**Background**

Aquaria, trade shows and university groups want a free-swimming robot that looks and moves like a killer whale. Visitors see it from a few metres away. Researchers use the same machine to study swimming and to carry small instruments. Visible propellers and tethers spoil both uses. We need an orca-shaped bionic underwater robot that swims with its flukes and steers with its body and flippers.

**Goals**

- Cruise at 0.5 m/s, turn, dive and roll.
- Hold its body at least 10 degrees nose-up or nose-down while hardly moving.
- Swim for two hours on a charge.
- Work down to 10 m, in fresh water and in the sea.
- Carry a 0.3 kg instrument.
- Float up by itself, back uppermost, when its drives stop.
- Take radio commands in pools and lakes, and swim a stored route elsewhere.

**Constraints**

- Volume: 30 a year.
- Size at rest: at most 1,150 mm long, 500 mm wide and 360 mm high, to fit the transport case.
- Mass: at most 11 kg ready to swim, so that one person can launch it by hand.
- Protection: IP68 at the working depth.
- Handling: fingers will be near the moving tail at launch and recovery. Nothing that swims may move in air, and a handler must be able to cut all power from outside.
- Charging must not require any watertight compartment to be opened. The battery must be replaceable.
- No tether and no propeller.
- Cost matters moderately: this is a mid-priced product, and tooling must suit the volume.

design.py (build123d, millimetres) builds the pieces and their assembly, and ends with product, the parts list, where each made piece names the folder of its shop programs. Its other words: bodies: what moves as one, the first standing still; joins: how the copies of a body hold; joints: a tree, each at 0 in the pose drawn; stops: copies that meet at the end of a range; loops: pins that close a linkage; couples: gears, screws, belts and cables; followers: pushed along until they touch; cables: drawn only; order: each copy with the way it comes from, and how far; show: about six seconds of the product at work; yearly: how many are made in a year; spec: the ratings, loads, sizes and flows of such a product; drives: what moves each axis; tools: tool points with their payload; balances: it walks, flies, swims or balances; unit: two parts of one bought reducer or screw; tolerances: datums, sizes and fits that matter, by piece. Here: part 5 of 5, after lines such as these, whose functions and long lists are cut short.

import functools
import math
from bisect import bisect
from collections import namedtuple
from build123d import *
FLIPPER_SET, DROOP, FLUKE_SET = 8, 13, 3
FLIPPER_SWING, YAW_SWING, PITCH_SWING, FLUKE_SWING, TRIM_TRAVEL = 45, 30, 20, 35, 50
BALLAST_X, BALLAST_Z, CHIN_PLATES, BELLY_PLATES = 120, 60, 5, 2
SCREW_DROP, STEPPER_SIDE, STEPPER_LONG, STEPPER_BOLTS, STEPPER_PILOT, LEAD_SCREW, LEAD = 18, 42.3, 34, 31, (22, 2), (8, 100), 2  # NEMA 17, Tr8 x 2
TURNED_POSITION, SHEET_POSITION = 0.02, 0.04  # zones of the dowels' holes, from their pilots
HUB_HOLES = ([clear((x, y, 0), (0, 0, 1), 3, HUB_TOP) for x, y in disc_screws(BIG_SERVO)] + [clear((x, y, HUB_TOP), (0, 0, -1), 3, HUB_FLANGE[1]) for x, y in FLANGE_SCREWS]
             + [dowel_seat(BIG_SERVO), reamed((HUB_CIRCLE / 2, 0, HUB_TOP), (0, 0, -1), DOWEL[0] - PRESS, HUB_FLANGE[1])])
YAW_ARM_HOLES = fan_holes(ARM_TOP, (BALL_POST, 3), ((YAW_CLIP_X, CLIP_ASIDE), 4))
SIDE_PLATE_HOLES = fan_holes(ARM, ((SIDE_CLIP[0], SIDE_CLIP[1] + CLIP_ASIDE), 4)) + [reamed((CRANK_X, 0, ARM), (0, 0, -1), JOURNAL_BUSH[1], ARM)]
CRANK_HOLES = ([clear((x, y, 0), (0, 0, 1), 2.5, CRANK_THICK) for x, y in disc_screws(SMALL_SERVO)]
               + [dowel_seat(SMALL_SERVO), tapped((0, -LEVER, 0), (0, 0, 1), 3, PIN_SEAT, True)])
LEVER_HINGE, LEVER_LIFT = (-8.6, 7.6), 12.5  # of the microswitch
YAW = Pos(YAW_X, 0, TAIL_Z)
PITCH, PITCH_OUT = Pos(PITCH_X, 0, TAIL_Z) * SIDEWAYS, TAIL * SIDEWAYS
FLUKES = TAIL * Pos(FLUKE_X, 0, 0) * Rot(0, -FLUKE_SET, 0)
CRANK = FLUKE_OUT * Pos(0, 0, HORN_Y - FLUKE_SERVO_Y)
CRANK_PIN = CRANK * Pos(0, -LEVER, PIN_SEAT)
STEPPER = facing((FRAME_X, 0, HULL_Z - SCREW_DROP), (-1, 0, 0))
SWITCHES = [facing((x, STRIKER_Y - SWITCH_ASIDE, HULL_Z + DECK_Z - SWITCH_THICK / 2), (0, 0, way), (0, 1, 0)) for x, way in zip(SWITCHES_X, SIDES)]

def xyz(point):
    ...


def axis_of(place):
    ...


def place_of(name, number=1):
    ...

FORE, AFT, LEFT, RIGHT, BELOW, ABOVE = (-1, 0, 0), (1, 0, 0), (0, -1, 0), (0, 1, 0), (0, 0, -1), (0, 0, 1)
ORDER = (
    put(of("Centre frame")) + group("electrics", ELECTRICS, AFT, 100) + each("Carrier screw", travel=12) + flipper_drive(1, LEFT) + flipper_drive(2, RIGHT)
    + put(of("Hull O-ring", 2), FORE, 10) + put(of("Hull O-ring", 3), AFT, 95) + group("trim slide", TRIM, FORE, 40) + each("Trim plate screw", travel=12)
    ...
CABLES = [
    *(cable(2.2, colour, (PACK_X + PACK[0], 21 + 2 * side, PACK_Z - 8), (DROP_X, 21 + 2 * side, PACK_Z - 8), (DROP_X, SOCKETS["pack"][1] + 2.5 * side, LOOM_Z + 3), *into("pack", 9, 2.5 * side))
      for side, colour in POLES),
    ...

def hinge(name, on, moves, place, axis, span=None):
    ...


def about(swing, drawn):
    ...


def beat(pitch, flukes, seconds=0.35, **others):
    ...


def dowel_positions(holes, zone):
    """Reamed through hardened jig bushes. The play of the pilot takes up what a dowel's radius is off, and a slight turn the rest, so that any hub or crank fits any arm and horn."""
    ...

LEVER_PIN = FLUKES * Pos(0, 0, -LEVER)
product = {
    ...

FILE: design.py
    "joints": [
        hinge("left flipper", "hull", "left flipper", place_of("Left flipper"), RIGHT, about(FLIPPER_SWING, -FLIPPER_SET)),
        hinge("right flipper", "hull", "right flipper", place_of("Right flipper"), RIGHT, about(FLIPPER_SWING, -FLIPPER_SET)),
        hinge("tail yaw", "hull", "rear body", YAW, ABOVE, about(YAW_SWING, 0)),
        hinge("tail pitch", "rear body", "tail stock", PITCH, RIGHT, about(PITCH_SWING, DROOP)),
        hinge("fluke crank", "tail stock", "crank", CRANK, RIGHT, about(FLUKE_SWING, -FLUKE_SET)),
        hinge("rod eye", "crank", "push rod", CRANK_PIN, RIGHT),
        hinge("fluke pitch", "tail stock", "flukes", FLUKES, RIGHT),
        {"name": "trim", "type": "slide", "on": "hull", "moves": "trim weight", "at": xyz(place_of("Lead screw nut").position), "axis": xyz(AFT), "range": list(about(TRIM_TRAVEL / 2, 0))},
        hinge("trim screw", "hull", "trim screw", STEPPER, AFT),
        *(hinge(f"{end} limit", "hull", f"{end} lever", place * Pos(*LEVER_HINGE), -Vector(axis_of(place)), (0, 12)) for end, place in zip(("front", "rear"), SWITCHES))],
    "stops": [{"joint": "trim", "at": -TRIM_TRAVEL / 2, "between": ["Guide bush-3", "Trim buffer-3"]}, {"joint": "trim", "at": TRIM_TRAVEL / 2, "between": ["Guide bush-1", "Trim buffer-1"]}],
    "loops": [{"between": ["push rod", "flukes"], "at": xyz(LEVER_PIN.position), "axis": xyz(RIGHT)}],
    "couples": [{"follows": "trim screw", "drive": "trim", "ratio": -360 / LEAD, "between": ["Lead screw-1", "Lead screw nut-1"], "unit": True}],
    "followers": [{"joint": f"{end} limit", "between": [f"Limit switch lever-{k}", "Striker-1"], "toward": -1} for k, end in ((1, "front"), (2, "rear"))],
    # Speeds are the controller's limits; in water the tail beats through its whole range up to about 1.3 Hz, and less widely up to 2.3 Hz
    "drives": [
        *({"joint": link, "by": [f"Flipper servo case-{k}", f"Flipper servo output-{k}"], "rated": 1, "peak": 3.2, "speed": 180} for k, link in ((1, "left flipper"), (2, "right flipper"))),
        {"joint": "tail yaw", "by": ["Tail servo case-1", "Tail servo output-1"], "rated": 2.7, "peak": 8.3, "speed": 120},
        {"joint": "tail pitch", "by": ["Tail servo case-2", "Tail servo output-2"], "rated": 2.7, "peak": 8.3, "speed": 290},
        {"joint": "fluke crank", "by": ["Fluke servo case-1", "Fluke servo output-1"], "rated": 1.2, "peak": 3.7, "speed": 500},
        {"joint": "trim", "by": ["Trim stepper motor-1", "Lead screw-1"], "rated": 60, "peak": 120, "speed": 10}],
    "tools": [{"on": "Chin cover-1", "at": [BALLAST_X, 0, BALLAST_Z], "payload_kg": 0.3}],  # on the chin's studs, in place of plates of the same weight in water
    "tolerances": {"Hub": dowel_positions(HUB_HOLES, TURNED_POSITION), "Crank": dowel_positions(CRANK_HOLES, TURNED_POSITION),
                   "Yaw arm": dowel_positions(YAW_ARM_HOLES, SHEET_POSITION), "Side plate": dowel_positions(SIDE_PLATE_HOLES, SHEET_POSITION)},
    "cables": CABLES,
    "order": ORDER,
    "show": [
        beat(0, 0, 0.6), beat(-18, 25, left_flipper=-15, right_flipper=-15, trim=-2), beat(-4, -30, trim=-4), beat(12, -20, trim=-6), beat(0, 28, left_flipper=25, right_flipper=25, trim=-8),
        beat(-18, 22, tail_yaw=18, trim=-10), beat(-4, -30, left_flipper=-15, trim=-12), beat(12, -20, trim=-14), beat(0, 28, tail_yaw=0, left_flipper=0, right_flipper=0, trim=-12),
        beat(-18, 22, tail_yaw=-18, left_flipper=25, right_flipper=-15, trim=-10), beat(-4, -30, trim=-8), beat(12, -20, trim=-6), beat(0, 28, tail_yaw=0, trim=-4),
        beat(DROOP, -FLUKE_SET, 0.9, left_flipper=0, right_flipper=0, trim=0)],
    # The mass is an estimate: the 9.66 kg of fresh water that it displaces, less a reserve of 70 g; it counts 185 g of paint, cables and the board's parts
    # It lies level with the trim weight near mid travel, and floats up when its drives stop; it dives by swimming
    # The radio reaches it in a pool or lake; deeper than that and at sea it swims a stored program by depth and attitude, and comes up at its end
    "spec": {"grams": 9590, "size": [1000, None, None], "volts": 14.8, "watts": 55, "run_hours": 2, "ip": 68, "depth_m": 10},
}
